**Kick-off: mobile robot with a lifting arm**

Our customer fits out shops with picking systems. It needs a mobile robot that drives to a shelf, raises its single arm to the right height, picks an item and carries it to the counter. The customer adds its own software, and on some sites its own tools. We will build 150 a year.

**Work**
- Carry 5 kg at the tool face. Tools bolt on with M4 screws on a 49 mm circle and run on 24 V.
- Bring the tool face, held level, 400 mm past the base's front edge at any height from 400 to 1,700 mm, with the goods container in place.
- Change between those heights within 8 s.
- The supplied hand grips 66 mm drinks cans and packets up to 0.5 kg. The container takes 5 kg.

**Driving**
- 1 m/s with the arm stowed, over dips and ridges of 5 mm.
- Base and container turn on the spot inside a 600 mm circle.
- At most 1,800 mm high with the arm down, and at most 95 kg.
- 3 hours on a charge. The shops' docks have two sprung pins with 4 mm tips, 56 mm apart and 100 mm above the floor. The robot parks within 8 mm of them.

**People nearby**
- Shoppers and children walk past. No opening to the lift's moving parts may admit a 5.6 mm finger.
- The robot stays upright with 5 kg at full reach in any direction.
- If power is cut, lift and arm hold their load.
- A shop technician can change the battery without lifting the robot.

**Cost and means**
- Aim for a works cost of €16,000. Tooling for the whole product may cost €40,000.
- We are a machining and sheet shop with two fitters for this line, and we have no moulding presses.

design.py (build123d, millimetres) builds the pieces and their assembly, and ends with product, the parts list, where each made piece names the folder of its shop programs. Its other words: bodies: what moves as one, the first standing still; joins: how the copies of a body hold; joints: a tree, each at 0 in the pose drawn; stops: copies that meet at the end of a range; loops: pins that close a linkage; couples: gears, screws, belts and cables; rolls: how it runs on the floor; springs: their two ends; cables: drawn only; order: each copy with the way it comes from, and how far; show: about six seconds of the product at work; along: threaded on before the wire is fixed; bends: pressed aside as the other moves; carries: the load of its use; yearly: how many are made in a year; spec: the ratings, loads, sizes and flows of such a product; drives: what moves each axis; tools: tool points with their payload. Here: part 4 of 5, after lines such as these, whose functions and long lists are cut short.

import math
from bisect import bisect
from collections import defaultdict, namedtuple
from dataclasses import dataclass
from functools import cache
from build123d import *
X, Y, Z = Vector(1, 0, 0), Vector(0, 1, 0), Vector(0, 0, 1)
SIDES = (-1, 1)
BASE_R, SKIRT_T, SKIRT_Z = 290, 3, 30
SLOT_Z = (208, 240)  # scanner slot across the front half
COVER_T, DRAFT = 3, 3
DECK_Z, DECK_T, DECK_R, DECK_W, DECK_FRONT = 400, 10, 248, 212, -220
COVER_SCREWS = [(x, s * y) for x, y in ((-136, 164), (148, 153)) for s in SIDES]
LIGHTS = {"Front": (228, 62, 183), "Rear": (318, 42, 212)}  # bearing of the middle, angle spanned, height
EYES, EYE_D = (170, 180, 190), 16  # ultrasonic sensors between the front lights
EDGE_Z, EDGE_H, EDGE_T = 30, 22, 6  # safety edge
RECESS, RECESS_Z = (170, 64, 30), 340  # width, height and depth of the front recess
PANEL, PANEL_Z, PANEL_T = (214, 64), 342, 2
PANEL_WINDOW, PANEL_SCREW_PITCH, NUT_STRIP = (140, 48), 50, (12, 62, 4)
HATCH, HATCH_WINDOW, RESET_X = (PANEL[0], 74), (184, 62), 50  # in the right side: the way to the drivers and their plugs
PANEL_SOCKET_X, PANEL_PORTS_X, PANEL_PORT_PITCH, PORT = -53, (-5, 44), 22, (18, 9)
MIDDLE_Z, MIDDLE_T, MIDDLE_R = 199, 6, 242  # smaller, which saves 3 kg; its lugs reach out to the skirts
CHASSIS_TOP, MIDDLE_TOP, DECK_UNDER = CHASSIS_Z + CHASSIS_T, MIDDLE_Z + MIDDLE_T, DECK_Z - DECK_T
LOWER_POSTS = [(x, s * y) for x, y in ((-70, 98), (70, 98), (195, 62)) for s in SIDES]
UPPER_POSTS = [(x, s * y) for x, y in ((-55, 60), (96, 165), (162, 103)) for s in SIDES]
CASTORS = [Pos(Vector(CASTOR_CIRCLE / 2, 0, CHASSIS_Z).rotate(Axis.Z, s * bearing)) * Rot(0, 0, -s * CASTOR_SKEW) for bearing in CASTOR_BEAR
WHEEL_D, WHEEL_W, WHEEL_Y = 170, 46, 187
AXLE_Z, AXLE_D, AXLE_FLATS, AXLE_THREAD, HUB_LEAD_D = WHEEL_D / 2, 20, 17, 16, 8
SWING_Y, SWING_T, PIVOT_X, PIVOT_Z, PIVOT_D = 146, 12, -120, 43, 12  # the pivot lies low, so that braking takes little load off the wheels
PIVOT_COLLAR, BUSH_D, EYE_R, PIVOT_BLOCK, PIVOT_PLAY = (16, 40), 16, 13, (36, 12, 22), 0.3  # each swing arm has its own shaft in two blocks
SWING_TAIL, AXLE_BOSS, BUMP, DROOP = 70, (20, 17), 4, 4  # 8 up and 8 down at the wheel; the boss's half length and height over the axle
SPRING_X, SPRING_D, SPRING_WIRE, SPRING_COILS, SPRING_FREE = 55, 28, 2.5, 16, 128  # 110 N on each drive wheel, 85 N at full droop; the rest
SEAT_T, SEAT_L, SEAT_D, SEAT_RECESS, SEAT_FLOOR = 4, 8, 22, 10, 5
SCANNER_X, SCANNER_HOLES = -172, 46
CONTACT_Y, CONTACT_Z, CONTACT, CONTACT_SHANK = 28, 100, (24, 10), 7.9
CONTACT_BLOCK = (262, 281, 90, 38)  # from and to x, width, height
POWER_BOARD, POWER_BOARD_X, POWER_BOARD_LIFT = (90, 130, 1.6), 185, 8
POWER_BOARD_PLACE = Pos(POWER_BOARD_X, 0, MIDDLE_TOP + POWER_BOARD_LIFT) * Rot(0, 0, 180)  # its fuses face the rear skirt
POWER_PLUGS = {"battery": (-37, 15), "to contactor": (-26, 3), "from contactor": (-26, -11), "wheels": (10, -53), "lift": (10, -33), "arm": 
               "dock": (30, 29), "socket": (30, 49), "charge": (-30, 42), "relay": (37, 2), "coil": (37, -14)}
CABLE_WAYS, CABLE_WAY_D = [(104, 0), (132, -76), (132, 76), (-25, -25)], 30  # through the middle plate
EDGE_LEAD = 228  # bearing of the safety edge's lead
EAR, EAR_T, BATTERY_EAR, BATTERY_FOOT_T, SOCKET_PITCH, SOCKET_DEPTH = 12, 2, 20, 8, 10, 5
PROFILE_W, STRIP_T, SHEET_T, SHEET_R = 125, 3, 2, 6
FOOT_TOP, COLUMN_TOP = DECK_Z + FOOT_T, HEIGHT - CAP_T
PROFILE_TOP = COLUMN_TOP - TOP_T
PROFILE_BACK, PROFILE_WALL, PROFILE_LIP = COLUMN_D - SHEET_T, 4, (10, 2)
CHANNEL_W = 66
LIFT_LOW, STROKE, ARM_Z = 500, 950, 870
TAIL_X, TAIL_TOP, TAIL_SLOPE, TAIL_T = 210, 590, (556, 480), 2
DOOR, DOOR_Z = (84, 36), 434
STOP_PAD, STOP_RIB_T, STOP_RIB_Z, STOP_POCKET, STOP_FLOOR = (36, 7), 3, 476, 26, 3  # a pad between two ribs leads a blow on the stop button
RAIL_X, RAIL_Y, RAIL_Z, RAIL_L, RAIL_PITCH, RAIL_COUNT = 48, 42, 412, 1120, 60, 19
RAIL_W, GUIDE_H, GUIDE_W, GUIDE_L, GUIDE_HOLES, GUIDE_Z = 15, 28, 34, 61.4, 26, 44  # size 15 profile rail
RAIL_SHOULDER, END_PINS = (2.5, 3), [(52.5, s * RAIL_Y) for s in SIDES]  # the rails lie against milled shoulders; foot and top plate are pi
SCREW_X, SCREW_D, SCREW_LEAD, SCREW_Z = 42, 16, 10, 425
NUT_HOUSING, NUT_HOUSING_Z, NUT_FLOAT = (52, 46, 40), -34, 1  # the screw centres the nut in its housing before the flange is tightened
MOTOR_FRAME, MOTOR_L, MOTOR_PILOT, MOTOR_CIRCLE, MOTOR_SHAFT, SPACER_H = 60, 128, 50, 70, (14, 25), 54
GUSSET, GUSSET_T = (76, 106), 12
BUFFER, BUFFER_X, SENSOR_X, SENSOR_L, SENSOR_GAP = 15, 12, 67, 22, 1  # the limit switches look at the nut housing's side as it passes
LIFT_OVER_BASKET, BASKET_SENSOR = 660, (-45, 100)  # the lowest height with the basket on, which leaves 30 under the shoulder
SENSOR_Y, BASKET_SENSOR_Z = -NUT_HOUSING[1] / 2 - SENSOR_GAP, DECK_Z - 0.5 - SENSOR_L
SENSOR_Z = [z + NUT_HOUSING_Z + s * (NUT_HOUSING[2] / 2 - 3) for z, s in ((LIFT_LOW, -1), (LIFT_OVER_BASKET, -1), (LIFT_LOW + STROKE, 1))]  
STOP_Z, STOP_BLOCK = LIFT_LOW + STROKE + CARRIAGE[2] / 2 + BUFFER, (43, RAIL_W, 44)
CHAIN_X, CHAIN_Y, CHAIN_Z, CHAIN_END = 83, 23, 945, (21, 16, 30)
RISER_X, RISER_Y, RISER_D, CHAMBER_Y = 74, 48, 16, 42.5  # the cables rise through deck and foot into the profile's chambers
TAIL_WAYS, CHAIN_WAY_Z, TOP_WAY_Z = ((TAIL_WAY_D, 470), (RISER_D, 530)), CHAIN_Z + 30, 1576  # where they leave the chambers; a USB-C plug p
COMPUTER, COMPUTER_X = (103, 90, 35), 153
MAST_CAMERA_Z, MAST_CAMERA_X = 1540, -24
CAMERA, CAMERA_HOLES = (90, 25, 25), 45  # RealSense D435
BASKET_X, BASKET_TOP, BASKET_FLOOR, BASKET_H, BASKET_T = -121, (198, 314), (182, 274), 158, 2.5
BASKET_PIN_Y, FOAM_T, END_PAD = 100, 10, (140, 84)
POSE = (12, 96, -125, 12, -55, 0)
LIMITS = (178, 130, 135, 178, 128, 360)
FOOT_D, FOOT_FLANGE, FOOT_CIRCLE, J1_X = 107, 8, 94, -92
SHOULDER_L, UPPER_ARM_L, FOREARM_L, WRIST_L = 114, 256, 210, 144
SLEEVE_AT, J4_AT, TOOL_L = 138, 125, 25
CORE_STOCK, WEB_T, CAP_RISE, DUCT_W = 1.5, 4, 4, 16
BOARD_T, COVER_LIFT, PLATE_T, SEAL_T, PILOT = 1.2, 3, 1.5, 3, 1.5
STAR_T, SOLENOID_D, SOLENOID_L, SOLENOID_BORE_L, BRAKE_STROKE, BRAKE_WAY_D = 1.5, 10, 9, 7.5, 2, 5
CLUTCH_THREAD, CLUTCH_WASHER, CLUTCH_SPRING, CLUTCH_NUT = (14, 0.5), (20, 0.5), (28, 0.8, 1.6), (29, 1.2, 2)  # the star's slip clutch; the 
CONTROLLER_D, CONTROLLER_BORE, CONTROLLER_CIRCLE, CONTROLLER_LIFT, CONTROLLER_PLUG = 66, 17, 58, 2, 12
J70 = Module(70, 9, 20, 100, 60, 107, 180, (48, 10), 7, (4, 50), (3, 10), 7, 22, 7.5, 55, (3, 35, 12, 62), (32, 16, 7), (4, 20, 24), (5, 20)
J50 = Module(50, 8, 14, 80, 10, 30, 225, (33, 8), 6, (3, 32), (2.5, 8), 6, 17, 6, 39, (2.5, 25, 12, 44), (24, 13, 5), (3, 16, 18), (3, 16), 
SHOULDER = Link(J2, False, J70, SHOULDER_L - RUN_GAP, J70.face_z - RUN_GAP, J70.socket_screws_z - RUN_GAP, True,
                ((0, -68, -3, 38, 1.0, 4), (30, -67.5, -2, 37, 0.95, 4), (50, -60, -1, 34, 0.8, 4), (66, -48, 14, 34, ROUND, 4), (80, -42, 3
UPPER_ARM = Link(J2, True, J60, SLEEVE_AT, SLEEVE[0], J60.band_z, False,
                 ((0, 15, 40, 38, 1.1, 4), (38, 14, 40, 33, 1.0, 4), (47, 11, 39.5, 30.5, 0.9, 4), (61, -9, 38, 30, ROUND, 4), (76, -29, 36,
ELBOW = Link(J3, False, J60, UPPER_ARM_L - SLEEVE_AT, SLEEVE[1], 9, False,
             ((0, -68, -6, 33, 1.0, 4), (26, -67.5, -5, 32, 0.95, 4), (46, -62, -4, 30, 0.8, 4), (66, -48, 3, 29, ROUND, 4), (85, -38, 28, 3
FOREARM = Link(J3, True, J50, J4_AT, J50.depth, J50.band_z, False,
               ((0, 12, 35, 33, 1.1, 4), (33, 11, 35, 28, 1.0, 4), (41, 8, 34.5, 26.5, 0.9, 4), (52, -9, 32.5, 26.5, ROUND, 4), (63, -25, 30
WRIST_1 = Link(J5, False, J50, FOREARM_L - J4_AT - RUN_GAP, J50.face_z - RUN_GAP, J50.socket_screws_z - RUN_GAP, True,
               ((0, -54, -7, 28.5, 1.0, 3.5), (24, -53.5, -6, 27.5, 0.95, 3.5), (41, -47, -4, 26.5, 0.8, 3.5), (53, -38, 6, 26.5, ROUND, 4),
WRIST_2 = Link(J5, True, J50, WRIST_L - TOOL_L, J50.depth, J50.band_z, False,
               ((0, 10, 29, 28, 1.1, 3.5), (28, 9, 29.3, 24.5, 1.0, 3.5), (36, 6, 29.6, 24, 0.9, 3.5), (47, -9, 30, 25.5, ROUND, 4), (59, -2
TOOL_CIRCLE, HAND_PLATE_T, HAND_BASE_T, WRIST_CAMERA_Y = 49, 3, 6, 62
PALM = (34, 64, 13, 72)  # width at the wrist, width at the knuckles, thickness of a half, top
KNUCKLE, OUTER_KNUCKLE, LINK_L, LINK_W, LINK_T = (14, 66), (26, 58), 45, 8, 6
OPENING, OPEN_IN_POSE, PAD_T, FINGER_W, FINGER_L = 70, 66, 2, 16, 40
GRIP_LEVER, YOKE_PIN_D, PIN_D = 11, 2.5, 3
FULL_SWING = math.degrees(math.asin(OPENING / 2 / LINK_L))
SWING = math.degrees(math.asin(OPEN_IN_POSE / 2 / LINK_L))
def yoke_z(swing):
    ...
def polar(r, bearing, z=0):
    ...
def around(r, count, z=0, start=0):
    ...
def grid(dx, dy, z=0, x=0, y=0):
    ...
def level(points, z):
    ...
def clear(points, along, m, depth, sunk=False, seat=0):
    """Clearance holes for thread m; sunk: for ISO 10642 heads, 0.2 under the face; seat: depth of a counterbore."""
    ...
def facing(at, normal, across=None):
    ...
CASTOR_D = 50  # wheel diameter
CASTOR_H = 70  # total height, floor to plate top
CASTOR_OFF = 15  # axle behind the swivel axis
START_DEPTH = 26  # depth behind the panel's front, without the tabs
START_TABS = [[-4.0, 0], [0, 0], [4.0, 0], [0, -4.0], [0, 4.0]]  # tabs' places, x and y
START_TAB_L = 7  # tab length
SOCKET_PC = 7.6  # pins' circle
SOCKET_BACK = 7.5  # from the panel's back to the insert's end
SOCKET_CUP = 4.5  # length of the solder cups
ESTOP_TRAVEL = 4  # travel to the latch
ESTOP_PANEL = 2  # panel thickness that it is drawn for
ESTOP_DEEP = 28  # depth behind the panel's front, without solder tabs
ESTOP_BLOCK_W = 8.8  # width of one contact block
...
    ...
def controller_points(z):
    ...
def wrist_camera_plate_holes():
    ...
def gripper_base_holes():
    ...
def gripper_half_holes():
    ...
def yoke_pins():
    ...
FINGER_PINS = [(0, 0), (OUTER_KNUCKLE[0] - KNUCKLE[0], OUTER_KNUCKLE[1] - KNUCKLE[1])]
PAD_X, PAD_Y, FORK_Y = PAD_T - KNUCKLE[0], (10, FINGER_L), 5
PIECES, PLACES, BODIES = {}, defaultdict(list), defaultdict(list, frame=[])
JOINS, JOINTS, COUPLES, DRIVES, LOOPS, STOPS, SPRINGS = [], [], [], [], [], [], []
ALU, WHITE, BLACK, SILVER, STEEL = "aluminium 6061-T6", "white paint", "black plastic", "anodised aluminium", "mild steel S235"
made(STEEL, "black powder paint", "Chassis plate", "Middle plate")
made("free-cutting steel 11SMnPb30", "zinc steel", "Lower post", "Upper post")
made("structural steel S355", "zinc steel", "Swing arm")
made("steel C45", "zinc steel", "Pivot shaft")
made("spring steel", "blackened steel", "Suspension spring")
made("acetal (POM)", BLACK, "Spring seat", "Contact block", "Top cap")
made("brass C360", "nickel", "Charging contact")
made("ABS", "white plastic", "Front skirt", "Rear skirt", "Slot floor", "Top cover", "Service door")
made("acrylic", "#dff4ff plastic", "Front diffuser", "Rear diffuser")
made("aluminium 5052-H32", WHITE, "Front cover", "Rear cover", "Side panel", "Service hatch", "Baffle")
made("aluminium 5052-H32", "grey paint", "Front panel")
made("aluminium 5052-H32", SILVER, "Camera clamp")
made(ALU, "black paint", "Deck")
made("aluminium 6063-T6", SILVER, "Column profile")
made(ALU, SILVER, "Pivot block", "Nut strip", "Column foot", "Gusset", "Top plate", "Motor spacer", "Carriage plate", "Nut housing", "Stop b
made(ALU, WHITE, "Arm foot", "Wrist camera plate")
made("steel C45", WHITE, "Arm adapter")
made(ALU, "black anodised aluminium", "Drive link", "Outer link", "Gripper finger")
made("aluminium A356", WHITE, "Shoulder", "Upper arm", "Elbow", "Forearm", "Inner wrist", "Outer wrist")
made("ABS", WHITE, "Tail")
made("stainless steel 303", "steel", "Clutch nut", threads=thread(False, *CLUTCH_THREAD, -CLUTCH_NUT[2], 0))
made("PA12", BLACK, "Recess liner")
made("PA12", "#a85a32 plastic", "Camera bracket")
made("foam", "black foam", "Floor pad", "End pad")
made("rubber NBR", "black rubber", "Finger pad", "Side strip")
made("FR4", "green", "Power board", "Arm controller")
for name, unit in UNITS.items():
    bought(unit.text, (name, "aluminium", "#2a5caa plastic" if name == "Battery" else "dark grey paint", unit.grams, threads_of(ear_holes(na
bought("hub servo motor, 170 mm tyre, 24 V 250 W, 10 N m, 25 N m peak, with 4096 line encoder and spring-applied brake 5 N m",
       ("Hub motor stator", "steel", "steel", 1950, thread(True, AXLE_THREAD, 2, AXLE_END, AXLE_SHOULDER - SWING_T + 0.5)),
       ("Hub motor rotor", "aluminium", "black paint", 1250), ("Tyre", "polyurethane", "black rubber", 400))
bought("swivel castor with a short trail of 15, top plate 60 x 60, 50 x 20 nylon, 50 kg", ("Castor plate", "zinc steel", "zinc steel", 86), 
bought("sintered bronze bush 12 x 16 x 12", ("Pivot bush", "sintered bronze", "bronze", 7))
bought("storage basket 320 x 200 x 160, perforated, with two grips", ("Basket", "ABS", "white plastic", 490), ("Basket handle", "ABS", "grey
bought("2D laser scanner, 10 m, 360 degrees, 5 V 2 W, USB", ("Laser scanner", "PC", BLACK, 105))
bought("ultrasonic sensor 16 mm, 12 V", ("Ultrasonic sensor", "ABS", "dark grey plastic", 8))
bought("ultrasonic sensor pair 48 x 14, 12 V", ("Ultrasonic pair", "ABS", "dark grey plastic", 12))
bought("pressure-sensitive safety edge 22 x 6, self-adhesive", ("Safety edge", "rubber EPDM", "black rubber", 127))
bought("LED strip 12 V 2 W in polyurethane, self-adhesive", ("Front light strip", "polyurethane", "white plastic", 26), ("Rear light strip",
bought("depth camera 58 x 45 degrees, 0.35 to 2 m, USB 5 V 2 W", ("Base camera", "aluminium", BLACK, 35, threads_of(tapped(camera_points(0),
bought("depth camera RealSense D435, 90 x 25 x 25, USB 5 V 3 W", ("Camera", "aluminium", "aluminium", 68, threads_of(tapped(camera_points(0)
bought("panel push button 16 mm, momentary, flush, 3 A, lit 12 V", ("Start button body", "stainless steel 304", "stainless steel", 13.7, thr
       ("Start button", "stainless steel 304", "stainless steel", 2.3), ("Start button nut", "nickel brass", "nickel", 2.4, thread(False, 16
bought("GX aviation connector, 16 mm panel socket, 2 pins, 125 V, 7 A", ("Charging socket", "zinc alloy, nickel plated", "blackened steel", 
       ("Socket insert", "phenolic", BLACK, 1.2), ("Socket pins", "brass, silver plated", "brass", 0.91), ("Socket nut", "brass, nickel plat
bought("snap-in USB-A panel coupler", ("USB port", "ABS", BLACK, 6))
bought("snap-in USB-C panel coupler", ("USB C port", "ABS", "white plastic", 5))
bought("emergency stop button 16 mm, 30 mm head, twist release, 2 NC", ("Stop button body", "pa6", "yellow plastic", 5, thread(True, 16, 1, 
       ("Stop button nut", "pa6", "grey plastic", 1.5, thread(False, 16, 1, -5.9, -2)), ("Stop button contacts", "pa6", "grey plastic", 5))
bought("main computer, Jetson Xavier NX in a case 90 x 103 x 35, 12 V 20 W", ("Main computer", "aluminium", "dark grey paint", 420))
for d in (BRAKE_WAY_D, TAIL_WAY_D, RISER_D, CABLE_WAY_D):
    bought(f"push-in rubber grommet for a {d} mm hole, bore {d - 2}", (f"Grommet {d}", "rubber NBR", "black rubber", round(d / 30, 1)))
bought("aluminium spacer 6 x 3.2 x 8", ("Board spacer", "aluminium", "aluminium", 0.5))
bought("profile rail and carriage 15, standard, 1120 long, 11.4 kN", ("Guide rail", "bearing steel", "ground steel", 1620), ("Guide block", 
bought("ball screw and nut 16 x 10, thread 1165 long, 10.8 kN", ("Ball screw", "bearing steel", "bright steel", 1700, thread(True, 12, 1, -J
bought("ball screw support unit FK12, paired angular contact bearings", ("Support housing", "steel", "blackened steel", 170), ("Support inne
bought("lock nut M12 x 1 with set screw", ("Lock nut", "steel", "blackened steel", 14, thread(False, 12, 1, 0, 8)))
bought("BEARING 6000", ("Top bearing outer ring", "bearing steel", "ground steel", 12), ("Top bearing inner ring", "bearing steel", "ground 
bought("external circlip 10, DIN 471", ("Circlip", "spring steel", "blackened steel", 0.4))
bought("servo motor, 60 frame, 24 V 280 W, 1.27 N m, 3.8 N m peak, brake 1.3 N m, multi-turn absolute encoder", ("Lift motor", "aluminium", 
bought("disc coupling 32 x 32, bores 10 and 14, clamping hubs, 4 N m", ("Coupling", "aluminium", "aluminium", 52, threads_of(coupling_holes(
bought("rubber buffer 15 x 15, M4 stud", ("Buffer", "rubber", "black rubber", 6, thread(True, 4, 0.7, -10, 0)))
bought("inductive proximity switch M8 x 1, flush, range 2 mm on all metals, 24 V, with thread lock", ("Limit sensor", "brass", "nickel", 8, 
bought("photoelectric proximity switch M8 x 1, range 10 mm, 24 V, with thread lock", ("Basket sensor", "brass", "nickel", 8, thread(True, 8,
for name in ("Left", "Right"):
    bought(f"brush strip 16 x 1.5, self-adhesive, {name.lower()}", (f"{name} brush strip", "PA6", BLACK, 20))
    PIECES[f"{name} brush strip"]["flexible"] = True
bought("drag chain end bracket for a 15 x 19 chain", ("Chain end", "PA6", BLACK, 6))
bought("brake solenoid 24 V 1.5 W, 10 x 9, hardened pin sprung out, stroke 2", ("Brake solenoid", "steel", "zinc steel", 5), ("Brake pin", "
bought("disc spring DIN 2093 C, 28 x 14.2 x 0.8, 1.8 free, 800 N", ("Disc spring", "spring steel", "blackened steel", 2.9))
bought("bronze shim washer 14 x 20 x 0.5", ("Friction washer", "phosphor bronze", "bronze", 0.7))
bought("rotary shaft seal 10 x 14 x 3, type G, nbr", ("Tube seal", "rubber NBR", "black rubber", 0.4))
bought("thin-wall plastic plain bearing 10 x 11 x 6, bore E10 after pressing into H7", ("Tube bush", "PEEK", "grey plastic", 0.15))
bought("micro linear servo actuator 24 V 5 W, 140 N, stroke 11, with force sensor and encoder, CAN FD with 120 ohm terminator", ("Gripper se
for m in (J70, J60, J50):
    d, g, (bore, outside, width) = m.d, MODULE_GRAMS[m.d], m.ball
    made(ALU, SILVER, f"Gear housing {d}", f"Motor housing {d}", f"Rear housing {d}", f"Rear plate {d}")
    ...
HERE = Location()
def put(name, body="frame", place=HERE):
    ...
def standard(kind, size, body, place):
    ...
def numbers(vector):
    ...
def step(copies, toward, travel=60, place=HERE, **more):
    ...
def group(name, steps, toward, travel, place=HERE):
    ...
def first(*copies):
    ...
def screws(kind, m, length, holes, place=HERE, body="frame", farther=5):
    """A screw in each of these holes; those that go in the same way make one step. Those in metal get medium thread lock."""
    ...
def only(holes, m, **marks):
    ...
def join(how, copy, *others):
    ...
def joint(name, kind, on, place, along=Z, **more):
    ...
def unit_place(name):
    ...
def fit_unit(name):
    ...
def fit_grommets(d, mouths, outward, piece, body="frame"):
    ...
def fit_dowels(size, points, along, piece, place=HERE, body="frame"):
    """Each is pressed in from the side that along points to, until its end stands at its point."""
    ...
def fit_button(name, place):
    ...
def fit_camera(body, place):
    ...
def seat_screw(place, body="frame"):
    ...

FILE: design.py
def fit_suspension(side, s, chassis):
    """The swing arm is pinned to its shaft; with its two blocks and its wheel it goes up into the chassis plate as one."""
    swing, wheel = f"{side} suspension", f"{side} wheel"
    axle, seat_at = facing((0, s * WHEEL_Y, AXLE_Z), Y * s, X), Pos(SPRING_X, s * SWING_Y, SWING_TOP)
    shaft, arm = put("Pivot shaft", swing, facing((PIVOT_X, 0, PIVOT_Z), Y * s, X)), put("Swing arm", swing, facing((0, s * SWING_Y + SWING_T / 2, 0), -Y, X))
    aside = [first(shaft), step(arm, Y * s, 30), pin := fit_dowels("4x26", [(PIVOT_X, s * SWING_Y, PIVOT_Z + EYE_R)], -Z, arm, body=swing)]
    join("press", pin["put"][0], shaft)
    for end, y, out in zip(("inner", "outer"), PIVOT_BLOCK_Y, SIDES):
        hanger = put("Pivot block", "frame", hanger_at := facing((PIVOT_X, s * y + PIVOT_BLOCK[1] / 2, 0), -Y, X))
        aside += group(f"{side} {end} hanger", [first(hanger), step(join("press", put("Pivot bush", "frame", hanger_at * Pos(0, PIVOT_Z)), hanger), Y, 20)], Y * s * out, 20)
    motor = [put("Hub motor stator", swing, axle), put("Hub motor rotor", wheel, axle), put("Tyre", wheel, axle)]
    aside += [step(motor, Y * s, 40), step(standard("Nylon nut", "M16", swing, axle * facing(Z * (AXLE_SHOULDER - SWING_T), -Z)), -Y * s, 30)]
    seat, spring = put("Spring seat", swing, seat_at), put("Suspension spring", "frame", seat_at * Pos(0, 0, SEAT_T))
    joint(swing, "hinge", "frame", facing((PIVOT_X, s * SWING_Y, PIVOT_Z), -Y, X), range=[-DROOP, BUMP])
    joint(wheel, "hinge", swing, facing(axle.position, -Y))
    DRIVES.append({"joint": wheel, "by": motor[:2], "rated": 10, "peak": 25, "speed": round(math.degrees(1000 / AXLE_Z)), "brake": True})
    SPRINGS.append({"copy": spring, "from": [swing, numbers(point(seat_at, Z * SEAT_T))], "to": ["frame", [SPRING_X, s * SWING_Y, MIDDLE_Z - SEAT_T]]})
    STOPS.extend([{"joint": swing, "at": -DROOP, "between": [seat, chassis]}, {"joint": swing, "at": BUMP, "between": [arm, chassis]}])
    return [*group(swing, aside, -Z, 180), *screws("Cap", 6, 25, [h for h in pivot_screw_holes() if s * h.at.Y > 0]), step(seat, Z), *seat_screw(seat_at, swing), step(spring, Z, 60)]


def fit_castor(k, plate):
    place, fork, wheel = Pos(plate.position) * Rot(0, 0, 180), f"castor swivel {k}", f"castor wheel {k}"
    axle = place * facing((-CASTOR_OFF, 0, CASTOR_D / 2 - CASTOR_H), Y, X)
    joint(fork, "hinge", "frame", place)
    joint(wheel, "hinge", fork, axle)
    return [step([put("Castor plate", "frame", plate), put("Castor fork", fork, place), put("Castor wheel", wheel, place)], -Z, 30), *screws("Button", 6, 10, castor_holes(), plate)]


def fit_skirt(end):
    skirt, toward = put(f"{end} skirt"), polar(1, SKIRTS[end][0])
    aside = [first(skirt)]
    for s in SIDES:
        place = Rot(0, 0, s * LIGHTS[end][0])
        strip = join("glue", put(f"{end} light strip", "frame", place), skirt)
        aside += [step(strip, -X, 20, place), step(join("glue", put(f"{end} diffuser", "frame", place), strip), X, 20, place)]
    if end == "Front":
        aside += [step(join("glue", put("Ultrasonic sensor", "frame", facing(polar(BASE_R, a, z), polar(1, a))), skirt), polar(1, a), 30) for a, z, _ in skirt_windows(end)[:len(EYES)]]
        aside.append({"put": [join("glue", put("Safety edge"), skirt)], "from": [-1, 0, 0], "travel": 310})
    return [*group(f"{end.lower()} skirt", aside, toward, 310), *screws("Countersunk", 3, 12, skirt_holes(end))]


def fit_base():
    chassis = put("Chassis plate")
    steps = [first(chassis)]
    for k, place in enumerate(CASTORS):
        steps += fit_castor(k + 1, place)
    steps += fit_suspension("left", -1, chassis) + fit_suspension("right", 1, chassis) + fit_unit("Battery") + fit_unit("Wheel driver")
    contacts = [first(put("Contact block")), step([put("Charging contact", "frame", facing(p, X)) for p in contact_points(CONTACT_BLOCK[1])], X, 25),
                step([standard("Washer", "M5", "frame", facing(p, -X)) for p in contact_points(CONTACT_BLOCK[0])], -X, 10), *screws("Cap", 5, 10, clear(contact_points(CONTACT_BLOCK[0] - 1), X, 5, 1))]
    steps += [*group("contacts", contacts, Z, 60), *screws("Cap", 5, 30, only(contact_block_holes(), 5))]
    steps += [step([put("Lower post", "frame", Pos(x, y, CHASSIS_TOP)) for x, y in LOWER_POSTS], Z, 130), *screws("Cap", 8, 25, only(chassis_plate_holes(), 8))]
    middle = [first(plate := put("Middle plate")), fit_grommets(CABLE_WAY_D, level(CABLE_WAYS, MIDDLE_TOP), Z, plate), step([put("Upper post", "frame", Pos(x, y, MIDDLE_TOP)) for x, y in UPPER_POSTS], Z), *screws("Cap", 8, 20, only(middle_plate_holes(), 8))]
    for s in SIDES:
        seat = facing((SPRING_X, s * SWING_Y, MIDDLE_Z), -Z)
        middle += [step(put("Spring seat", "frame", seat), -Z), *seat_screw(seat)]
    steps += [*group("middle plate", middle, Z, 80), *screws("Countersunk", 6, 20, only(middle_plate_holes(), 6))]
    for name in ("Navigation computer", "Lift driver", "Converter", "Contactor"):
        steps += fit_unit(name)
    steps += [step([put("Board spacer", "frame", Pos(p)) for p in power_board_points(MIDDLE_TOP, POWER_BOARD_X)], Z), step(put("Power board", "frame", POWER_BOARD_PLACE), Z, 200),
              *screws("Cap", 3, 14, clear(power_board_points(POWER_BOARD[2]), -Z, 3, POWER_BOARD[2]), POWER_BOARD_PLACE)]
    scanner = Pos(SCANNER_X, 0, SLOT_Z[0])
    return steps + [step(put("Slot floor"), Z, 200), step(put("Baffle"), Z, 200), *screws("Button", 4, 10, baffle_holes()), step(put("Laser scanner", "frame", scanner), Z), *screws("Cap", 3, 12, scanner_holes(), scanner)]


START_PLACE, RESET_PLACE = RECESS_PLACE * Pos(*BUTTON_AT, -RECESS[2]), HATCH_PLACE * Pos(-RESET_X, 0, PANEL_T)
SOCKET_PLACE = PANEL_PLACE * Pos(PANEL_SOCKET_X, 4)


def fit_deck():
    cover, deck, liner = put("Top cover"), put("Deck"), put("Recess liner", "frame", RECESS_PLACE)
    back = RECESS_PLACE * Pos(0, 0, -RECESS[2])
    recess = [first(put("Front panel", "frame", RECESS_PLACE)), step(put("Base camera", "frame", back * Pos(0, BASE_CAMERA_Y)), Z, 30, back)]
    recess += screws("Cap", 3, 6, only(front_panel_holes(), 3)[4:], RECESS_PLACE)
    recess += [*fit_button("start button", START_PLACE), step(join("glue", liner, cover), Z, 40, back), *screws("Tapping", 2.9, 9.5, only(front_panel_holes(), 3)[:4], RECESS_PLACE)]
    steps = [first(cover), *group("recess", recess, -Z, 40, RECESS_PLACE)]
    for place, size in ((PANEL_PLACE, PANEL), (HATCH_PLACE, HATCH)):
        steps.append(step([join("glue", put("Nut strip", "frame", place * Pos(p.X, 0, p.Z)), cover) for p in panel_points(-COVER_T - NUT_STRIP[2], size)[::2]], -Z, 15, place))
    steps += [step(join("glue", put("Ultrasonic pair", "frame", place), cover), Z, 25, place) for place in OVAL_PLACES]
    steps += [step(deck, Z), *screws("Countersunk", 4, 20, only(deck_holes(), 4)), step([standard("Washer", "M4", "frame", facing(p, -Z)) for p in level(COVER_SCREWS, DECK_UNDER - COVER_T)], -Z, 15),
              step([standard("Nylon nut", "M4", "frame", facing(p, -Z)) for p in level(COVER_SCREWS, DECK_UNDER - COVER_T - 0.8)], -Z, 15), *fit_unit("Ethernet switch"), *fit_unit("Safety relay"),
              step(put("Basket sensor", "frame", Pos(*BASKET_SENSOR, BASKET_SENSOR_Z)), -Z, 30),
              step([join("press", standard("Dowel pin", "6x12", "frame", Pos(p)), deck) for p in basket_pins(DECK_Z + BASKET_T - 12, BASKET_X)], Z, 20)]
    return [*group("deck", steps, Z, 200), *screws("Countersunk", 6, 25, only(deck_holes(), 6))]


def close_base():
    """Last, when the column's leads have been plugged in through the two openings."""
    panel, socket = put("Side panel", "frame", PANEL_PLACE), [put(name, "frame", SOCKET_PLACE) for name in ("Charging socket", "Socket insert", "Socket pins")]
    join("glue", socket[1], socket[0], socket[2])  # bought as one unit: its maker locks insert and pins in the shell
    ports = [join("snap", put("USB port" if p.X > 0 else "USB C port", "frame", PANEL_PLACE * Pos(p)), panel) for p in port_points()]
    side = [first(panel), step(socket, -Z, 20, PANEL_PLACE), step(put("Socket nut", "frame", SOCKET_PLACE), Z, 20, PANEL_PLACE), step(ports, Z, 30, PANEL_PLACE)]
    hatch = [first(put("Service hatch", "frame", HATCH_PLACE)), *fit_button("reset button", RESET_PLACE)]
    return [*group("side panel", side, Z, 40, PANEL_PLACE), *screws("Button", 3, 10, only(side_panel_holes(), 3), PANEL_PLACE),
            *group("hatch", hatch, Z, 50, HATCH_PLACE), *screws("Button", 3, 10, only(service_hatch_holes(), 3), HATCH_PLACE), *fit_skirt("Front"), *fit_skirt("Rear")]


def fit_column():
    carriage, turning = Pos(0, 0, ARM_Z), "lift screw"
    profile, blocks = put("Column profile"), []
    steps = [first(profile), *(fit_grommets(d, [h.at for h in tail_ways() if h.d == d], X, profile) for d, _ in TAIL_WAYS), *(fit_grommets(RISER_D, [h.at], h.along, profile) for h in channel_ways(CHANNEL_W)),
             step([put("Limit sensor", "frame", facing((SENSOR_X, SENSOR_Y, z), -Y)) for z in SENSOR_Z], -Y, 45)]
    for s in SIDES:
        rail = Pos(RAIL_X, s * RAIL_Y, RAIL_Z)
        steps += [step(put("Guide rail", "frame", rail), -X), *screws("Cap", 4, 18, guide_rail_holes(), rail)]
        blocks += [step(put("Guide block", "carriage", Pos(RAIL_X, s * RAIL_Y, ARM_Z + z * GUIDE_Z)), Z * z, 750) for z in SIDES]
    nut_at, fixed_end = Pos(SCREW_X, 0, ARM_Z + NUT_Z), Pos(PROFILE_BACK - PROFILE_WALL, 0, CHAIN_Z) * Rot(0, 0, 180)
    moving_end = Pos(NUT_BACK, 0, ARM_Z + NUT_HOUSING_Z)
    screw, nut = put("Ball screw", turning, Pos(SCREW_X, 0, SCREW_Z)), put("Ball nut", "carriage", nut_at)
    steps += [step(put("Chain end", "frame", fixed_end), -X, 100), *screws("Cap", 3, 6, chain_end_holes(), fixed_end)]
    drive = [first(screw, nut), step(put("Nut housing", "carriage", carriage), Z, 820), *screws("Cap", 5, 20, ball_nut_holes(), nut_at, "carriage"),
             step(put("Chain end", "carriage", moving_end), X, 20), *screws("Cap", 3, 8, chain_end_holes(), moving_end, "carriage")]
    steps += [*group("ball screw", drive, -X, 100), *blocks, step(plate := put("Carriage plate", "carriage", carriage), -X, 30)]
    steps += screws("Cap", 4, 12, only(carriage_holes(), 4), carriage, "carriage") + screws("Cap", 5, 12, only(carriage_holes(), 5), carriage, "carriage")
    support, motor, top = Pos(SCREW_X, 0, FOOT_TOP), Pos(SCREW_X, 0, DECK_Z - SPACER_H), Pos(SCREW_X, 0, PROFILE_TOP)
    buffers = [put("Buffer", "frame", Pos(BUFFER_X, 0, FOOT_TOP))]
    foot = [first(sole := put("Column foot")), step([put("Support housing", "frame", support), put("Support inner rings", turning, support)], Z, 30), *screws("Cap", 4, 14, support_holes(), support), step(buffers[0], Z, 20),
            fit_dowels("4x16", level(END_PINS, FOOT_TOP - 9), Z, sole)]
    steps += [*group("foot", foot, -Z, 80), *screws("Cap", 6, 20, only(column_foot_holes(), 6, along=Z)[:4])]
    for s in SIDES:
        gusset = facing((PROFILE_BACK, s * GUSSET_Y + GUSSET_T / 2, FOOT_TOP), -Y, X)
        steps += [step(put("Gusset", "frame", gusset), Y * s, 30), *screws("Cap", 6, 40, gusset_holes()[:1], gusset), *screws("Cap", 6, 20, gusset_holes()[1:2], gusset, farther=110)]
    shaft, coupling = put("Lift motor shaft", turning, motor * Pos(0, 0, -39.9)), Pos(SCREW_X, 0, COUPLING_Z)
    steps += [*screws("Countersunk", 6, 20, only(column_foot_holes(), 6, along=Z)[4:]), step(put("Lock nut", turning, support * Pos(0, 0, -21)), -Z, 35),
              step(join("clamp", put("Coupling", turning, coupling), screw, shaft), -Z, 30), *screws("Cap", 3, 12, coupling_holes()[1:2], coupling, turning), step(put("Motor spacer"), -Z, 60),
              step([case := put("Lift motor", "frame", motor), shaft], -Z, 40), *screws("Cap", 5, 70, lift_motor_holes(), motor), *screws("Cap", 3, 12, coupling_holes()[:1], coupling, turning, 25)]
    for s in SIDES:
        stop = Pos(0, s * RAIL_Y)
        buffers.append(put("Buffer", "frame", stop * facing((BUFFER_X, 0, STOP_Z), -Z)))
        steps += [*group(f"stop {len(buffers) - 1}", [first(put("Stop block", "frame", stop)), step(buffers[-1], -Z, 20)], -X, 60), *screws("Cap", 4, 40, only(stop_block_holes(), 4), stop)]
    steps += [*group("top plate", [first(lid := put("Top plate")), fit_dowels("4x16", level(END_PINS, PROFILE_TOP + 9), -Z, lid)], Z, 30), *screws("Cap", 6, 20, only(top_plate_holes(), 6)),
              step([put("Top bearing outer ring", "frame", top), put("Top bearing inner ring", turning, top)], Z, 20),  # floats in its bore, as the profile grows more than the screw
              step(join("snap", put("Circlip", turning, top * Pos(0, 0, 8)), screw), Z, 10)]
    joint("lift", "slide", "frame", Pos(RAIL_X, 0, ARM_Z), moves="carriage", range=[LIFT_LOW - ARM_Z, LIFT_LOW + STROKE - ARM_Z])  # while the basket is on, the middle limit switch ends the way down
    joint(turning, "hinge", "frame", support)
    COUPLES.append({"follows": turning, "drive": "lift", "ratio": -360 / SCREW_LEAD, "between": [screw, nut], "unit": True})
    STOPS.extend({"joint": "lift", "at": z - ARM_Z, "between": [plate, buffer]} for z, buffer in zip((LIFT_LOW, LIFT_LOW + STROKE), buffers))
    DRIVES.append({"joint": "lift", "by": [case, shaft], "rated": 700, "peak": 2100, "speed": 150, "brake": True})
    feet = only(column_foot_holes(), 6, along=-Z)
    return [*group("column", steps, Z, 220), {"put": screws("Cap", 6, 20, feet[:2])[0]["put"], "path": [[0, 0, 25], [-60, 0, 0]]}, *screws("Cap", 6, 20, feet[2:])]


MAST_PLACE = facing((0, 0, MAST_CAMERA_Z), -X, -Y)


def fit_covers():
    steps = [step(join("glue", put("Side strip", "frame", facing((0, s * (PROFILE_W + STRIP_T) / 2 + STRIP_T / 2, 0), -Y, X)), "Column profile-1"), Y * s, 20) for s in SIDES]
    camera = [first(put("Camera bracket", "frame", MAST_PLACE)), step(fit_camera("frame", MAST_PLACE * Pos(0, 0, -MAST_CAMERA_X)), -X, 20), *screws("Cap", 3, 8, camera_bracket_holes(), MAST_PLACE)]
    front = [first(put("Front cover")), *group("mast camera", camera, -X, 20), step(put("Camera clamp", "frame", MAST_PLACE), X, 20), *screws("Tapping", 2.9, 9.5, camera_clamp_holes(), MAST_PLACE)]
    front += [step(join("glue", put(f"{name} brush strip"), "Front cover-1"), X, 20) for name in ("Left", "Right")]
    steps += [step(put("Arm adapter", "carriage", ADAPTER_PLACE), -X, 30), *screws("Countersunk", 6, 16, only(arm_adapter_holes(), 6), ADAPTER_PLACE, "carriage", 20),
              {"group": "front cover", "steps": front}, {"put": ["@front cover"], "path": [[0, 0, ARM_Z + FOOT_D - DECK_Z], [-80, 0, 0]]}, *screws("Countersunk", 2.5, 6, front_cover_holes())]
    tail = [first(put("Tail")), step([put("Stop button body", "frame", STOP_PLACE), put("Stop button head", "stop button", STOP_PLACE)], Z, 20, STOP_PLACE),
            step(put("Stop button nut", "frame", STOP_PLACE * Pos(0, 0, ESTOP_PANEL - STOP_FLOOR)), -Z, 40, STOP_PLACE), step(put("Stop button contacts", "frame", STOP_PLACE), -Z, 40, STOP_PLACE)]
    joint("stop button", "slide", "frame", STOP_PLACE, -Z, range=[0, ESTOP_TRAVEL])
    door, computer = facing((TAIL_X, 0, DOOR_Z), X, Y), Pos(COMPUTER_X, 0, FOOT_TOP)
    steps += [step(put("Main computer", "frame", computer), Z), *screws("Cap", 3, 35, main_computer_holes(), computer)]
    steps += [*group("tail", tail, X, 190), *screws("Button", 3, 6, only(tail_holes(), 3)), step(put("Service door", "frame", door), X, 20), *screws("Tapping", 2.9, 9.5, service_door_holes(), door)]
    return steps + [step(put("Rear cover"), X, 80), *screws("Button", 3, 6, rear_cover_holes()), step(put("Top cap"), Z, 20), *screws("Countersunk", 3, 16, top_cap_holes())]


MODULES = []  # size, fixed and output frame, and the two bodies of each joint

def fit_module(m, fixed, output, parent, child):
    """Builds a module aside and slides it into its link."""
    k, d, size = len(MODULES), m.d, m.ball[0]
    name, rotor = f"J{k + 1}", f"J{k + 1} rotor"
    MODULES.append((m, fixed, output, parent, child))
    at = lambda z: fixed * Pos(0, 0, z)
    bearing = lambda z: [put(f"Rotor bearing outer ring {size}", parent, at(z)), put(f"Rotor bearing inner ring {size}", rotor, at(z))]
    housing, shaft, rear = put(f"Motor housing {d}", parent, fixed), put(f"Rotor shaft {d}", rotor, fixed), put(f"Rear housing {d}", parent, fixed)
    stator, magnets = join("glue", put(f"Stator {d}", parent, fixed), housing), join("glue", put(f"Rotor {d}", rotor, fixed), shaft)
    front_bearing, rear_bearing = bearing(m.front_ball_z), bearing(m.rear_ball_z)
    for _, inner in (front_bearing, rear_bearing):
        join("press", inner, shaft)
    join("glue", front_bearing[0], housing)
    cam, cup = join("glue", put(f"Wave generator {d}", rotor, fixed), shaft), put(f"Flexspline {d}", child, output)
    flange, tube = put(f"Output flange {d}", child, output), put(f"Cable tube {d}", child, output)
    steps = [first(housing), step(front_bearing, -Z, 40, fixed), step([stator, put(f"Winding {d}", parent, fixed)], -Z, 40, fixed),
             *group(rotor, [first(shaft), step(join("press", put("Tube bush", rotor, at(m.tail_z)), shaft), -Z, 15, fixed), step(magnets, -Z, 40, fixed), step(rear_bearing, -Z, 25, fixed)], -Z, 60, fixed),
             step(join("press", put(f"Shaft seal {size}", parent, at(m.front_z - SEAL_T)), housing), Z, 20, fixed), step(put(f"Wave spring {size}", parent, at(m.rear_ball_z - 0.5)), -Z, 15, fixed),
             step(rear, -Z, 20, fixed), *screws("Cap", 2, 12 if m.brake else 8, only(rear_housing_holes(m), 2), fixed, parent),
             step(cam, Z, 20, fixed), step(join("press", put("Tube seal", rotor, at(1 - m.gear_l)), cam), Z, 10, fixed),
             step([cup, put(f"Circular spline {d}", parent, fixed)], Z, 20, fixed), step(put(f"Gear housing {d}", parent, fixed), Z, 30, fixed),
             step([put(f"Output bearing outer ring {d}", parent, fixed), put(f"Output bearing inner ring {d}", child, output)], Z, 15, fixed),
             *screws("Cap", *m.tie[:2], clear(tie_points(m, tie_seat_z(m)), -Z, m.tie[0], 1), fixed, parent),
             *group(f"{name} output", [first(flange), step(join("glue", tube, flange), -Z, 20, fixed)], Z, 85, fixed),
             fit_dowels("{}x{}".format(*m.hub_pins), hub_pin_points(m, -HUB_PIN_DEPTH), Z, flange, output, child), *screws("Cap", *m.hub_screws[:2], only(output_flange_holes(m), m.hub_screws[0]), output, child)]
    if m.brake:
        clutch = (("Friction washer", m.star_z + STAR_T), (f"Brake star {d}", m.star_z), ("Friction washer", m.star_z - CLUTCH_WASHER[1]), ("Disc spring", m.collar_z), ("Clutch nut", m.collar_z))
        steps += [step(put(piece, rotor, at(z)), -Z, 20, fixed) for piece, z in clutch]
    carrier = join("glue", steps[-1]["put"][0], shaft) if m.brake else shaft  # the nut's thread lock
    steps += [step(join("glue", put(f"Motor encoder ring {size}", rotor, at(m.collar_z)), carrier), -Z, 20, fixed), step(join("glue", put(f"Output encoder ring {size}", child, at(m.magnet_z)), tube), -Z, 15, fixed),
              step(put(f"Drive board {d}", parent, at(m.board_z) * Rot(180, 0, 0)), -Z, 15, fixed), step(plate := put(f"Rear plate {d}", parent, fixed), -Z, 15, fixed),
              *screws("Cap", 2, 10, clear(around(m.rear_r, 3, m.plate_z - PLATE_T, 90), Z, 2, 1), fixed, parent)]
    if m.brake:
        coil = fixed * Pos(0, m.brake_r, m.parts_z)
        unit = [join("glue", put("Brake solenoid", parent, coil), plate), put("Brake pin", f"{name} brake pin", coil * Pos(0, 0, -SOLENOID_BORE_L))]
        steps += [step(unit, -Z, 20, fixed), fit_grommets(BRAKE_WAY_D, [point(fixed, brake_way(m))], way(fixed, -Z), plate, parent)]
        joint(f"{name} brake pin", "slide", parent, coil, range=[0, BRAKE_STROKE], holds_by=unit)
    joint(name, "hinge", parent, fixed, moves=child, range=[-LIMITS[k] - POSE[k], LIMITS[k] - POSE[k]])
    joint(rotor, "hinge", parent, fixed)
    COUPLES.append({"follows": rotor, "drive": name, "ratio": -m.ratio, "between": [cam, cup], "unit": True})
    DRIVES.append({"joint": name, "by": [stator, magnets], "rated": m.rated, "peak": m.peak, "speed": m.speed, "brake": m.brake})
    return group(f"{name} module", steps, Z, 90, fixed)


def fit_band(m, holes, place, band_place, body, link):
    """Radial screws, and the rubber band that is stretched over their heads."""
    band = put(f"Band {m.d}", body, band_place * Pos(0, 0, -m.band_w / 2))
    join("clamp", band, link)
    return [*screws("Countersunk", *m.radial, holes, place, body), {"put": [band], "in_place": "opened"}]


def fit_tube_end(link, place, body, copy):
    return fit_band(link.tube, tube_holes(link), place, place * tube_end(link) * Pos(0, 0, -link.band), body, copy)


def fit_pitch_joint(barrel, head, plane, angle, parent, child, names):
    """plane: x points on along the arm, z along the joint's axis. The barrel's link goes on the joint before, then its module, then the head's link."""
    m, split = barrel.pitch.module, Pos(0, 0, barrel.pitch.split)
    back, onward = plane * Rot(0, 0, 180), plane * Rot(0, 0, angle)
    shell, next_shell = put(names[0], parent, back), put(names[1], child, onward)
    steps = [step(shell, X, 40, plane), *fit_tube_end(barrel, back, parent, shell), *fit_module(m, plane * split, onward * split, parent, child)]
    steps += fit_band(m, barrel_holes(barrel), back, plane * split * Pos(0, 0, -m.band_z), parent, shell)
    flange = f"Output flange {m.d}"
    steps += [fit_dowels(f"{m.head[0]}x10", [head_pin_point(m, m.face_z + WEB_T - 10)], Z, f"{flange}-{len(PLACES[flange])}", onward * split, child),
              step(next_shell, Z, 60, plane), *screws("Cap", m.head[0], 10 if m.flange_t > 6 else 8, only(barrel_holes(head), m.head[0]), onward, child)]
    return steps + [step(join("snap", put(f"Joint cap {m.d}", child, onward * split * Pos(0, 0, head.pitch.head)), next_shell), Z, 15, plane)], next_shell


FOOT_PLACE = facing((J1_X, 0, ARM_Z), -X, Z)
ADAPTER_PLACE = FOOT_PLACE * Pos(0, 0, -ARM_FOOT_L)
AT_J2 = Pos(J1_X - SHOULDER_L, 0, ARM_Z) * Rot(0, 0, 180) * Rot(POSE[0], 0, 0)
UPPER_ARM_PLACE = AT_J2 * Rot(0, 0, POSE[1])
AT_J3 = UPPER_ARM_PLACE * Pos(UPPER_ARM_L, 0, 0)
FOREARM_PLACE = AT_J3 * Rot(0, 0, POSE[2])
AT_J5 = FOREARM_PLACE * Pos(FOREARM_L, 0, 0) * Rot(POSE[3], 0, 0)
WRIST_PLACE = AT_J5 * Rot(0, 0, POSE[4])
HAND = WRIST_PLACE * tube_end(WRIST_2) * Rot(0, 0, POSE[5] - 90) * Pos(0, 0, TOOL_L)


def fit_arm():
    """Each module is plugged to its lead outside its link; the lead's service loop draws back as the module slides in."""
    board, sleeve = ADAPTER_PLACE * Pos(0, 0, CONTROLLER_LIFT), UPPER_ARM_PLACE * tube_end(UPPER_ARM)
    aside = [first(foot := put("Arm foot", "carriage", FOOT_PLACE)), *fit_module(J70, FOOT_PLACE, FOOT_PLACE * Rot(0, 0, POSE[0]), "carriage", "shoulder"),
             *fit_band(J70, only(arm_foot_holes(), 3), FOOT_PLACE, FOOT_PLACE * Pos(0, 0, -J70.band_z), "carriage", foot)]
    steps = [step(put("Arm controller", "carriage", board), -X, 20), *screws("Cap", 2.5, 6, clear(controller_points(BOARD_T), -Z, 2.5, BOARD_T), board, "carriage"),
             *group("arm foot", aside, -X, 30), *screws("Cap", 5, 10, only(arm_foot_holes(), 5), FOOT_PLACE, "carriage")]  # J1 is plugged in through the foot's open back
    more, shell = fit_pitch_joint(SHOULDER, UPPER_ARM, AT_J2, POSE[1], "shoulder", "upper arm", ("Shoulder", "Upper arm"))
    steps += [*more, step(put("Arm sleeve", "upper arm", sleeve), Z, 20, sleeve), *fit_tube_end(UPPER_ARM, UPPER_ARM_PLACE, "upper arm", shell)]
    more, shell = fit_pitch_joint(ELBOW, FOREARM, AT_J3, POSE[2], "upper arm", "forearm", ("Elbow", "Forearm"))
    roll = FOREARM_PLACE * tube_end(FOREARM)
    steps += [*more, *fit_module(J50, roll, roll * Rot(0, 0, POSE[3]), "forearm", "inner wrist"), *fit_tube_end(FOREARM, FOREARM_PLACE, "forearm", shell)]
    more, shell = fit_pitch_joint(WRIST_1, WRIST_2, AT_J5, POSE[4], "inner wrist", "outer wrist", ("Inner wrist", "Outer wrist"))
    tool = HAND * Pos(0, 0, -TOOL_L) * Rot(0, 0, 30)
    return [*steps, *more, *fit_module(J50, WRIST_PLACE * tube_end(WRIST_2), tool, "outer wrist", "hand"), *fit_tube_end(WRIST_2, WRIST_PLACE, "outer wrist", shell),
            step(flange := put("Tool flange", "hand", tool), Z, 30, tool), *screws("Countersunk", 2.5, 10, only(tool_flange_holes(), 2.5), tool, "hand"),
            fit_dowels("3x10", tool_pin_points(-TOOL_PIN_DEPTH), Z, flange, HAND, "hand")]


def fit_hand():
    yoke_at = HAND * Pos(0, 0, yoke_z(SWING))
    servo, rod, yoke = put("Gripper servo", "hand", HAND), put("Gripper rod", "yoke", yoke_at), put("Gripper yoke", "yoke", yoke_at)
    steps = [first(servo, rod), step(yoke, Z, 15, HAND), step([join("press", standard("Dowel pin", "2.5x10", "yoke", yoke_at * facing((x, -5, 0), Y)), yoke) for x in yoke_pins()], Y, 15, HAND)]
    sides = [HAND * Rot(0, 0, 180), HAND]
    halves = [put("Gripper half", "hand", side) for side in sides]
    steps += [step(half, Y, 20, side) for half, side in zip(halves, sides)] + [s for side in sides for s in screws("Cap", 2.5, 16, only(gripper_half_holes(), 2.5), side, "hand")]
    joint("gripper", "slide", "hand", yoke_at, moves="yoke", range=[round(yoke_z(a) - yoke_z(SWING), 3) for a in (0, FULL_SWING)])
    DRIVES.append({"joint": "gripper", "by": [servo, rod], "rated": 130, "peak": 140, "speed": 13})
    for name, side in zip(("left", "right"), sides):
        inner, outer = (side * Pos(x, 0, z) * Rot(90, 0, 0) * Rot(0, 0, -SWING) for x, z in (KNUCKLE, OUTER_KNUCKLE))
        tip, bodies = inner * Pos(0, LINK_L) * Rot(0, 0, SWING), [f"{name} {part}" for part in ("drive link", "outer link", "finger")]
        lever, finger = polar(1, 180 + FULL_SWING / 2), put("Gripper finger", bodies[2], tip)
        steps += [step(put("Drive link", bodies[0], inner), -lever, 40, inner), step(put("Outer link", bodies[1], outer), Y, 20, outer),
                  step([join("press", standard("Dowel pin", "3x26", "hand", place * Pos(0, 0, -PALM[2])), *halves) for place in (inner, outer)], Y, 30, HAND), step(finger, Y, 25, inner),
                  step([join("press", standard("Dowel pin", "3x16", bodies[2], tip * Pos(x, y, -FINGER_W / 2)), finger) for x, y in FINGER_PINS], Y, 20, HAND),
                  step(join("glue", put("Finger pad", bodies[2], tip * facing((PAD_X, sum(PAD_Y) / 2, 0), -X, Z)), finger), -X, 10, tip)]
        joint(bodies[0], "hinge", "hand", inner)
        joint(bodies[1], "hinge", "hand", outer)
        joint(bodies[2], "hinge", bodies[0], tip)
        LOOPS.extend([{"between": [bodies[0], "yoke"], "type": "slot", "at": numbers(point(side, (KNUCKLE[0] - GRIP_LEVER, 0, yoke_z(SWING)))), "axis": numbers(way(tip, Z)), "along": numbers(way(inner, lever))},
                      {"between": [bodies[1], bodies[2]], "at": numbers(point(tip, FINGER_PINS[1])), "axis": numbers(way(tip, Z))}])
    steps += [step(put("Gripper base", "hand", HAND), -Z, 15, HAND), *screws("Cap", 2.5, 8, only(gripper_base_holes(), 2.5), HAND, "hand")]
    camera = [first(put("Wrist camera plate", "hand", HAND)), step(fit_camera("hand", HAND * Pos(0, WRIST_CAMERA_Y, HAND_PLATE_T)), Z, 20, HAND), *screws("Button", 3, 6, only(wrist_camera_plate_holes(), 3), HAND, "hand")]
    return [*group("wrist camera", camera, Z, 30, HAND), *group("gripper", steps, Z, 40, HAND), *screws("Cap", 4, 10, only(gripper_base_holes(), 4), HAND, "hand")]


def fit_basket():
    place, lean = Pos(BASKET_X, 0, DECK_Z), (BASKET_TOP[1] - BASKET_FLOOR[1]) / 2 / (BASKET_H - RIM_H)
    basket, middle = join("rests", put("Basket", "frame", place), "Deck-1"), BASKET_T + FOAM_T + END_PAD[1] / 2 + 2
    wall = place * facing((0, BASKET_FLOOR[1] / 2 - BASKET_T + lean * (middle - BASKET_T) * (BASKET_H - RIM_H) / (BASKET_H - RIM_H - BASKET_T), middle), Z * lean - Y, X)
    handles = [put("Basket handle", "frame", place * Rot(0, 0, a) * Pos(0, BASKET_TOP[1] / 2, BASKET_H)) for a in (0, 180)]
    return group("basket", [first(basket, *handles), step(join("glue", put("Floor pad", "frame", place * Pos(0, 0, BASKET_T)), basket), Z, 170), step(join("glue", put("End pad", "frame", wall), basket), Z, 30, wall)], Z, 100)


ORDER = [*fit_base(), *fit_deck(), *fit_column(), *close_base(), *fit_covers(), *fit_basket(), *fit_arm(), *fit_hand()]
for size in ("M2.5x6", "M3x12"):
    PIECES[f"Countersunk screw {size}"]["finish"] = WHITE

CABLES = []
RED, DARK, BLUE, GREY, GREEN = "red rubber", "black rubber", "blue rubber", "grey rubber", "green rubber"
HARNESS_LANE, CAMERA_LANE = -1.6, 2.1  # side by side in the joints' bores
CAMERA_LEAD_D, INLINE_PLUG_D, INLINE_PLUG_L, CORE_D = 2.8, 6, 12, 1.2
ARM_WIRE_D, BUS_D = 1.4, 1.6  # thin-wall wire of 0.5 mm2, the most that a contact takes; the CAN pair
LOOP_R = (15, 20, 18, 18, 15, 17)  # of the service loop before each joint
OUT_PLUG = (-1, -1, -1, 1, -1, 1)  # the side of each joint's board from which the harness goes on
DATA_PITCH = 1.25  # of the controller's six-way data plug: four contacts for Ethernet, then two for the lift's CAN
CARRIAGE_LANE, OVER_NUT = -18, ARM_Z + 1  # the leads on the carriage run between the ball screw and the limit switches, above the nut
OVER_BATTERY = MIDDLE_Z - 6
PAIR = [(), ()]


def on(body, place, *points):
    return [(body, point(place, p)) for p in points]


def cable(d, finish, *corners):
    """Runs straight from corner to corner and bends there at three diameters, or as widely as its legs allow. A corner without a body is on the frame."""
    corners = [c if isinstance(c, tuple) and isinstance(c[0], str) else ("frame", Vector(c)) for c in corners]
    legs = [b[1] - a[1] for a, b in zip(corners, corners[1:])]
    ways = [leg.normalized() for leg in legs]
    need = [0, *(3.1 * d * math.tan(math.radians(a.get_angle(b)) / 2) for a, b in zip(ways, ways[1:])), 0]
    room = [0.98 * leg.length / max(a + b, 0.01) for leg, a, b in zip(legs, need, need[1:])]
    through = [(*corners[0], ways[0])]
    for k, (body, at) in enumerate(corners[1:-1]):
        cut = need[k + 1] * min(1, room[k], room[k + 1])
        through += [(body, at - ways[k] * cut, ways[k]), (body, at + ways[k + 1] * cut, ways[k + 1])] if cut > 0.3 else [(body, at, ways[k])]
    CABLES.append({"d": d, "finish": finish, "through": [[body, numbers(at), numbers(along)] for body, at, along in (*through, (*corners[-1], ways[-1]))]})


def cores(starts, *corners):
    """Two or four single wires: each leaves its terminal by its own start, then they run side by side."""
    for start, finish, shift in zip(starts, (RED, DARK, BLUE, "yellow rubber"), ((1, 1, 1), (-1, -1, 1), (1, -1, -1), (-1, 1, -1))):
        cable(CORE_D, finish, *start, *(Vector(p) + Vector(shift) * CORE_D / 2 for p in corners))


def socket(name, k, z):
    """From the floor of a unit's socket straight out to the height z."""
    at = point(unit_place(name), unit_sockets(name)[k] - Z * SOCKET_DEPTH)
    return [at, Vector(at.X, at.Y, z)]


def computer_socket(k, z):
    at = computer_sockets()[k] + Vector(COMPUTER_X, 0, FOOT_TOP - SOCKET_DEPTH)
    side = math.copysign(CHAMBER_Y, at.Y)
    return [at, Vector(at.X, side, z), Vector(80, side, z)]


def plug(name, z, pole=0):
    at = point(POWER_BOARD_PLACE, Vector(*POWER_PLUGS[name], POWER_BOARD[2]) + Y * pole * 3)
    return [at, Vector(at.X, at.Y, z)]


def down(k, dx, dy, z0, z1):
    return [Vector(CABLE_WAYS[k][0] + dx, CABLE_WAYS[k][1] + dy, z) for z in (z0, z1)]


def riser(side, dx, dy, *heights):
    return [Vector(RISER_X + dx, side * (RISER_Y + dy), z) for z in heights]


def back(run):
    return run[::-1]


def battery_lead(k, loop):
    """Out of its front end and back over its top. Unplugged here, the battery slides out."""
    at = point(unit_place("Battery"), unit_sockets("Battery")[k])
    return [at + X * 4, at - X * loop, Vector(at.X - loop, at.Y, OVER_BATTERY)]


def button_tabs(place):
    return [[point(place, (x, y, -START_DEPTH - START_TAB_L - z)) for z in (0, 8)] for x, y in START_TABS if x or y]


def wire_power():
    for pole, finish, k in ((1, RED, 0), (-1, DARK, 1)):
        cable(5, finish, *battery_lead(k, 20), *down(0, 0, -5 * pole, OVER_BATTERY, 262), *back(plug("battery", 262, pole)))
        cable(4, finish, *plug("wheels", 258, pole), *down(2, 4, -3 * pole, 258, 150), *back(socket("Wheel driver", 14 + k, 150)))
        cable(4, finish, *plug("lift", 266, pole), *back(socket("Lift driver", 8 + k, 266)))
        cable(3, finish, *plug("converter", 270, pole), Vector(80, -130 - 2 * pole, 270), *back(socket("Converter", 4 + k, 270)))
        contact = Vector(CONTACT_BLOCK[0] - 6, -pole * CONTACT_Y, CONTACT_Z)
        cable(3, finish, contact, contact - X * 60, Vector(contact.X - 60, contact.Y, 176), *down(1, 8, 4 - 2 * pole, 176, 252), *back(plug("dock", 252, pole)))
        cable(2, finish, point(SOCKET_PLACE, (pole * SOCKET_PC / 2, 0, -SOCKET_BACK - SOCKET_CUP)), point(SOCKET_PLACE, (pole * SOCKET_PC / 2, 0, -50)), *back(plug("socket", 300, pole)))
        lead = battery_lead(3 + k, 14)
        cable(3, finish, *lead, lead[-1] + X * 240, *down(1, 2, -2 * pole, OVER_BATTERY, 246), *back(plug("charge", 246, pole)))
    cable(5, RED, *plug("to contactor", 284), (110, 124, 284), *back(socket("Contactor", 2, 284)))
    cable(5, RED, *plug("from contactor", 277), (116, 130, 277), *back(socket("Contactor", 0, 277)))
    cable(2.4, BLUE, *plug("coil", 292), (114, 140, 292), (76, 150, 292), *back(socket("Contactor", 3, 288)))
    cable(3, DARK, *socket("Converter", 1, 272), *back(socket("Navigation computer", 0, 272)))
    cable(3, DARK, *socket("Converter", 2, 290), Vector(-60, -100, 310), *back(socket("Ethernet switch", 13, 330)))
    cable(3, DARK, *socket("Converter", 3, 280), *riser(-1, 4, 2, 330, 430), *back(computer_socket(0, TAIL_WAYS[0][1] - 2)))


def wire_stop():
    tabs = [[point(STOP_PLACE, p - Z * z) for z in (0, 8)] for p in grid(ESTOP_BLOCK_W, ESTOP_BLOCK_L - 1.6 * ESTOP_TERM_W, -ESTOP_DEEP - ESTOP_TERM_L)]
    cores(tabs, (110, 0, STOP_RIB_Z - 4), *((x, -CHAMBER_Y, TAIL_WAYS[0][1] + 1.6) for x in (108, 78)), *riser(-1, 3, -4, 430, 352), (-20, -44, 352), (-20, 127, 352), *back(socket("Safety relay", 4, 352)))
    cores(button_tabs(RESET_PLACE), point(RESET_PLACE, (0, 0, -58)), (-110, 140, 344), *back(socket("Safety relay", 0, 344)))
    edge = [polar(r, EDGE_LEAD, z) for r, z in ((BASE_R, EDGE_Z + EDGE_H / 2), (225, EDGE_Z + EDGE_H / 2), (225, 150))]
    cable(2.4, "yellow rubber", *edge, (-115, -115, OVER_BATTERY + 3), *down(3, -6, 3, OVER_BATTERY + 3, 300), *back(socket("Safety relay", 3, 330)))
    cable(3, BLUE, *plug("relay", 326), (112, 117, 326), *back(socket("Safety relay", 5, 326)))
    cable(2.4, BLUE, *socket("Safety relay", 6, 334), (0, 108, 334), *down(2, -2, 8, 334, 136), *back(socket("Wheel driver", 13, 136)))
    cable(2.4, BLUE, *socket("Safety relay", 7, 300), *back(socket("Lift driver", 3, 300)))
    cable(2.4, BLUE, *socket("Contactor", 1, 284), (-20, 150, 316), *back(socket("Safety relay", 1, 316)))  # the mirror contact
    cable(2.4, BLUE, *socket("Safety relay", 2, 322), *down(3, -7, -3, 300, OVER_BATTERY), *(p + Y * 2.2 for p in back(battery_lead(2, 14))))  # the second cut-off


def wire_base():
    for side, s in zip(("left", "right"), SIDES):
        cable(HUB_LEAD_D, DARK, *on(f"{side} suspension", HERE, (0, s * WHEEL_Y, AXLE_Z), (0, s * 92, AXLE_Z)), (0, s * 92, 160), (40, s * 120, 160), (123, s * 120, 160), *back(socket("Wheel driver", 7 * (s > 0), 160)))
    cable(3, GREEN, *socket("Wheel driver", 9, 140), *down(1, 0, 9, 140, 266), *back(socket("Navigation computer", 15, 266)))
    cable(3, GREY, (SCANNER_X + 26, 0, 213), (-70, -10, 211), *down(3, 0, 0, 211, 191), *down(1, -8, 4, 191, 270), *back(socket("Navigation computer", 14, 270)))
    r, trunk = BASE_R - SKIRT_T - 4.4, lambda k: [Vector(-110, -116 - 3 * k, 193), Vector(CABLE_WAYS[1][0] + 4 * k - 4, -116 - 3 * k, 193), *down(1, 4 * k - 4, -8, 191, 274 + 4 * k), *back(socket("Navigation computer", 13 - k, 274 + 4 * k))]
    front, rear = ([polar(1, s * LIGHTS[end][0]) for s in SIDES] for end in LIGHTS)
    low, high = (Z * LIGHTS[end][2] for end in LIGHTS)
    cores(PAIR, front[0] * r + low, front[0] * 205 + low - Z * 15, polar(205, 180, 165), front[1] * 205 + low - Z * 15, front[1] * r + low)
    cores(PAIR, polar(r, LIGHTS["Front"][0] + 4) + low, polar(215, LIGHTS["Front"][0] + 4) + low, *trunk(0))
    eyes = [(polar(BASE_R - 18, a) + low, polar(BASE_R - 34, a) + low) for a in EYES]
    for a, b in zip(eyes, eyes[1:]):
        cable(2.4, GREY, *(p + Z * 3 for p in a), *(p - Z * 3 for p in back(b)))
    cable(2.4, GREY, *(p + Z * 3 for p in eyes[-1]), *trunk(1))
    cores(PAIR, rear[1] * r + high, rear[1] * 226 + high, *(polar(240, a, 232) for a in (-24, 0, 24)), rear[0] * 226 + high, rear[0] * r + high)
    cores(PAIR, polar(r, LIGHTS["Rear"][0] - 8) + high, polar(200, LIGHTS["Rear"][0] - 8) + high, *back(socket("Navigation computer", 8, 284)))
    ovals = [[point(place, (x, 0, z)) for x, z in ((-8, -14), (-8, -40), (8, -40), (8, -14))] for place in OVAL_PLACES]
    for a, b in zip(ovals, ovals[1:]):
        cable(2.4, GREY, *back(a[2:]), *back(b[:2]))
    cable(2.4, GREY, *back(ovals[-1][2:]), (-40, -130, 276), *back(socket("Navigation computer", 1, 276)))
    cable(3, GREY, *(point(RECESS_PLACE, (0, BASE_CAMERA_Y, -RECESS[2] - z)) for z in (0, 30)), (-60, -85, 300), *back(socket("Navigation computer", 4, 300)))
    tabs = button_tabs(START_PLACE)
    cores(tabs[2:], point(START_PLACE, (0, 0, -60)), (-60, -95, 306), *back(socket("Navigation computer", 3, 306)))
    cores(tabs[:2], point(START_PLACE, (0, 4, -60)), (-80, -40, 330), *down(3, 0, -6, 300, OVER_BATTERY), *back(battery_lead(2, 14)))
    for p, k in zip(port_points(), (2, 5, 9, 10)):
        cable(3, GREY, *(point(PANEL_PLACE, p - Z * z) for z in (22, 40)), *back(socket("Navigation computer", k, 300)))
    cable(4, BLUE, *socket("Navigation computer", 6, 312), (-60, -82, 316), *back(socket("Ethernet switch", 12, 336)))
    cable(3, BLUE, *socket("Ethernet switch", 8, 336), (0, 42, 336), *riser(1, 4, 3, 336, 430), *back(computer_socket(3, TAIL_WAYS[0][1])))

def wire_column():
    power, encoder = (p + Vector(SCREW_X, 0, DECK_Z - SPACER_H) for p in motor_plugs())
    cable(6, "orange rubber", power, *back(socket("Lift driver", 1, power.Z)))
    cable(4, GREEN, encoder, encoder + Y * 35, *back(socket("Lift driver", 10, encoder.Z)))
    for k, (z, (dx, dy)) in enumerate(zip(SENSOR_Z, ((-5, 4), (-2.5, 6), (0.2, 6.5)))):
        end, low = Vector(SENSOR_X, SENSOR_Y - SENSOR_L, z), 306 + 4 * k
        cable(2.4, GREY, end, end - Y * 9, *riser(-1, dx, dy, z - 25, low), (100, -30, low), (100, 70, low), *back(socket("Lift driver", 12 + k, low)))
    cable(2.4, GREY, (*BASKET_SENSOR, BASKET_SENSOR_Z), (*BASKET_SENSOR, 310), *back(socket("Lift driver", 5, 310)))
    # The camera's lead hangs in a loop, but enters the slot above the bracket, out of the carriage's way
    inlet = MAST_CAMERA_Z + 15
    loop = [(-CAMERA_HOLES / 2 - 14, -CAMERA[0] / 2, MAST_CAMERA_Z), (-36.5, -58, MAST_CAMERA_Z), (-12, -52, MAST_CAMERA_Z - 4), (-10, -42, 1512), (-10, -20, 1512), (-10, -20, inlet), (-10, 0, inlet), (12, 0, inlet), (12, -20, inlet)]
    cable(3, "#a85a32 rubber", *loop, (RISER_X, -20, TOP_WAY_Z), (RISER_X, -CHAMBER_Y, TOP_WAY_Z), (RISER_X, -CHAMBER_Y, 560), *back(computer_socket(4, TAIL_WAYS[1][1])))


CHAIN_BEND_Z = (ARM_Z + LIFT_LOW) / 2 + NUT_HOUSING_Z - CHAIN_END[2] / 2


def chain_loop(x):
    return [(x, y * CHAIN_Y, CHAIN_BEND_Z - drop * CHAIN_Y) for y, drop in ((1, 0.41), (0.41, 1), (-0.41, 1), (-1, 0.41))]
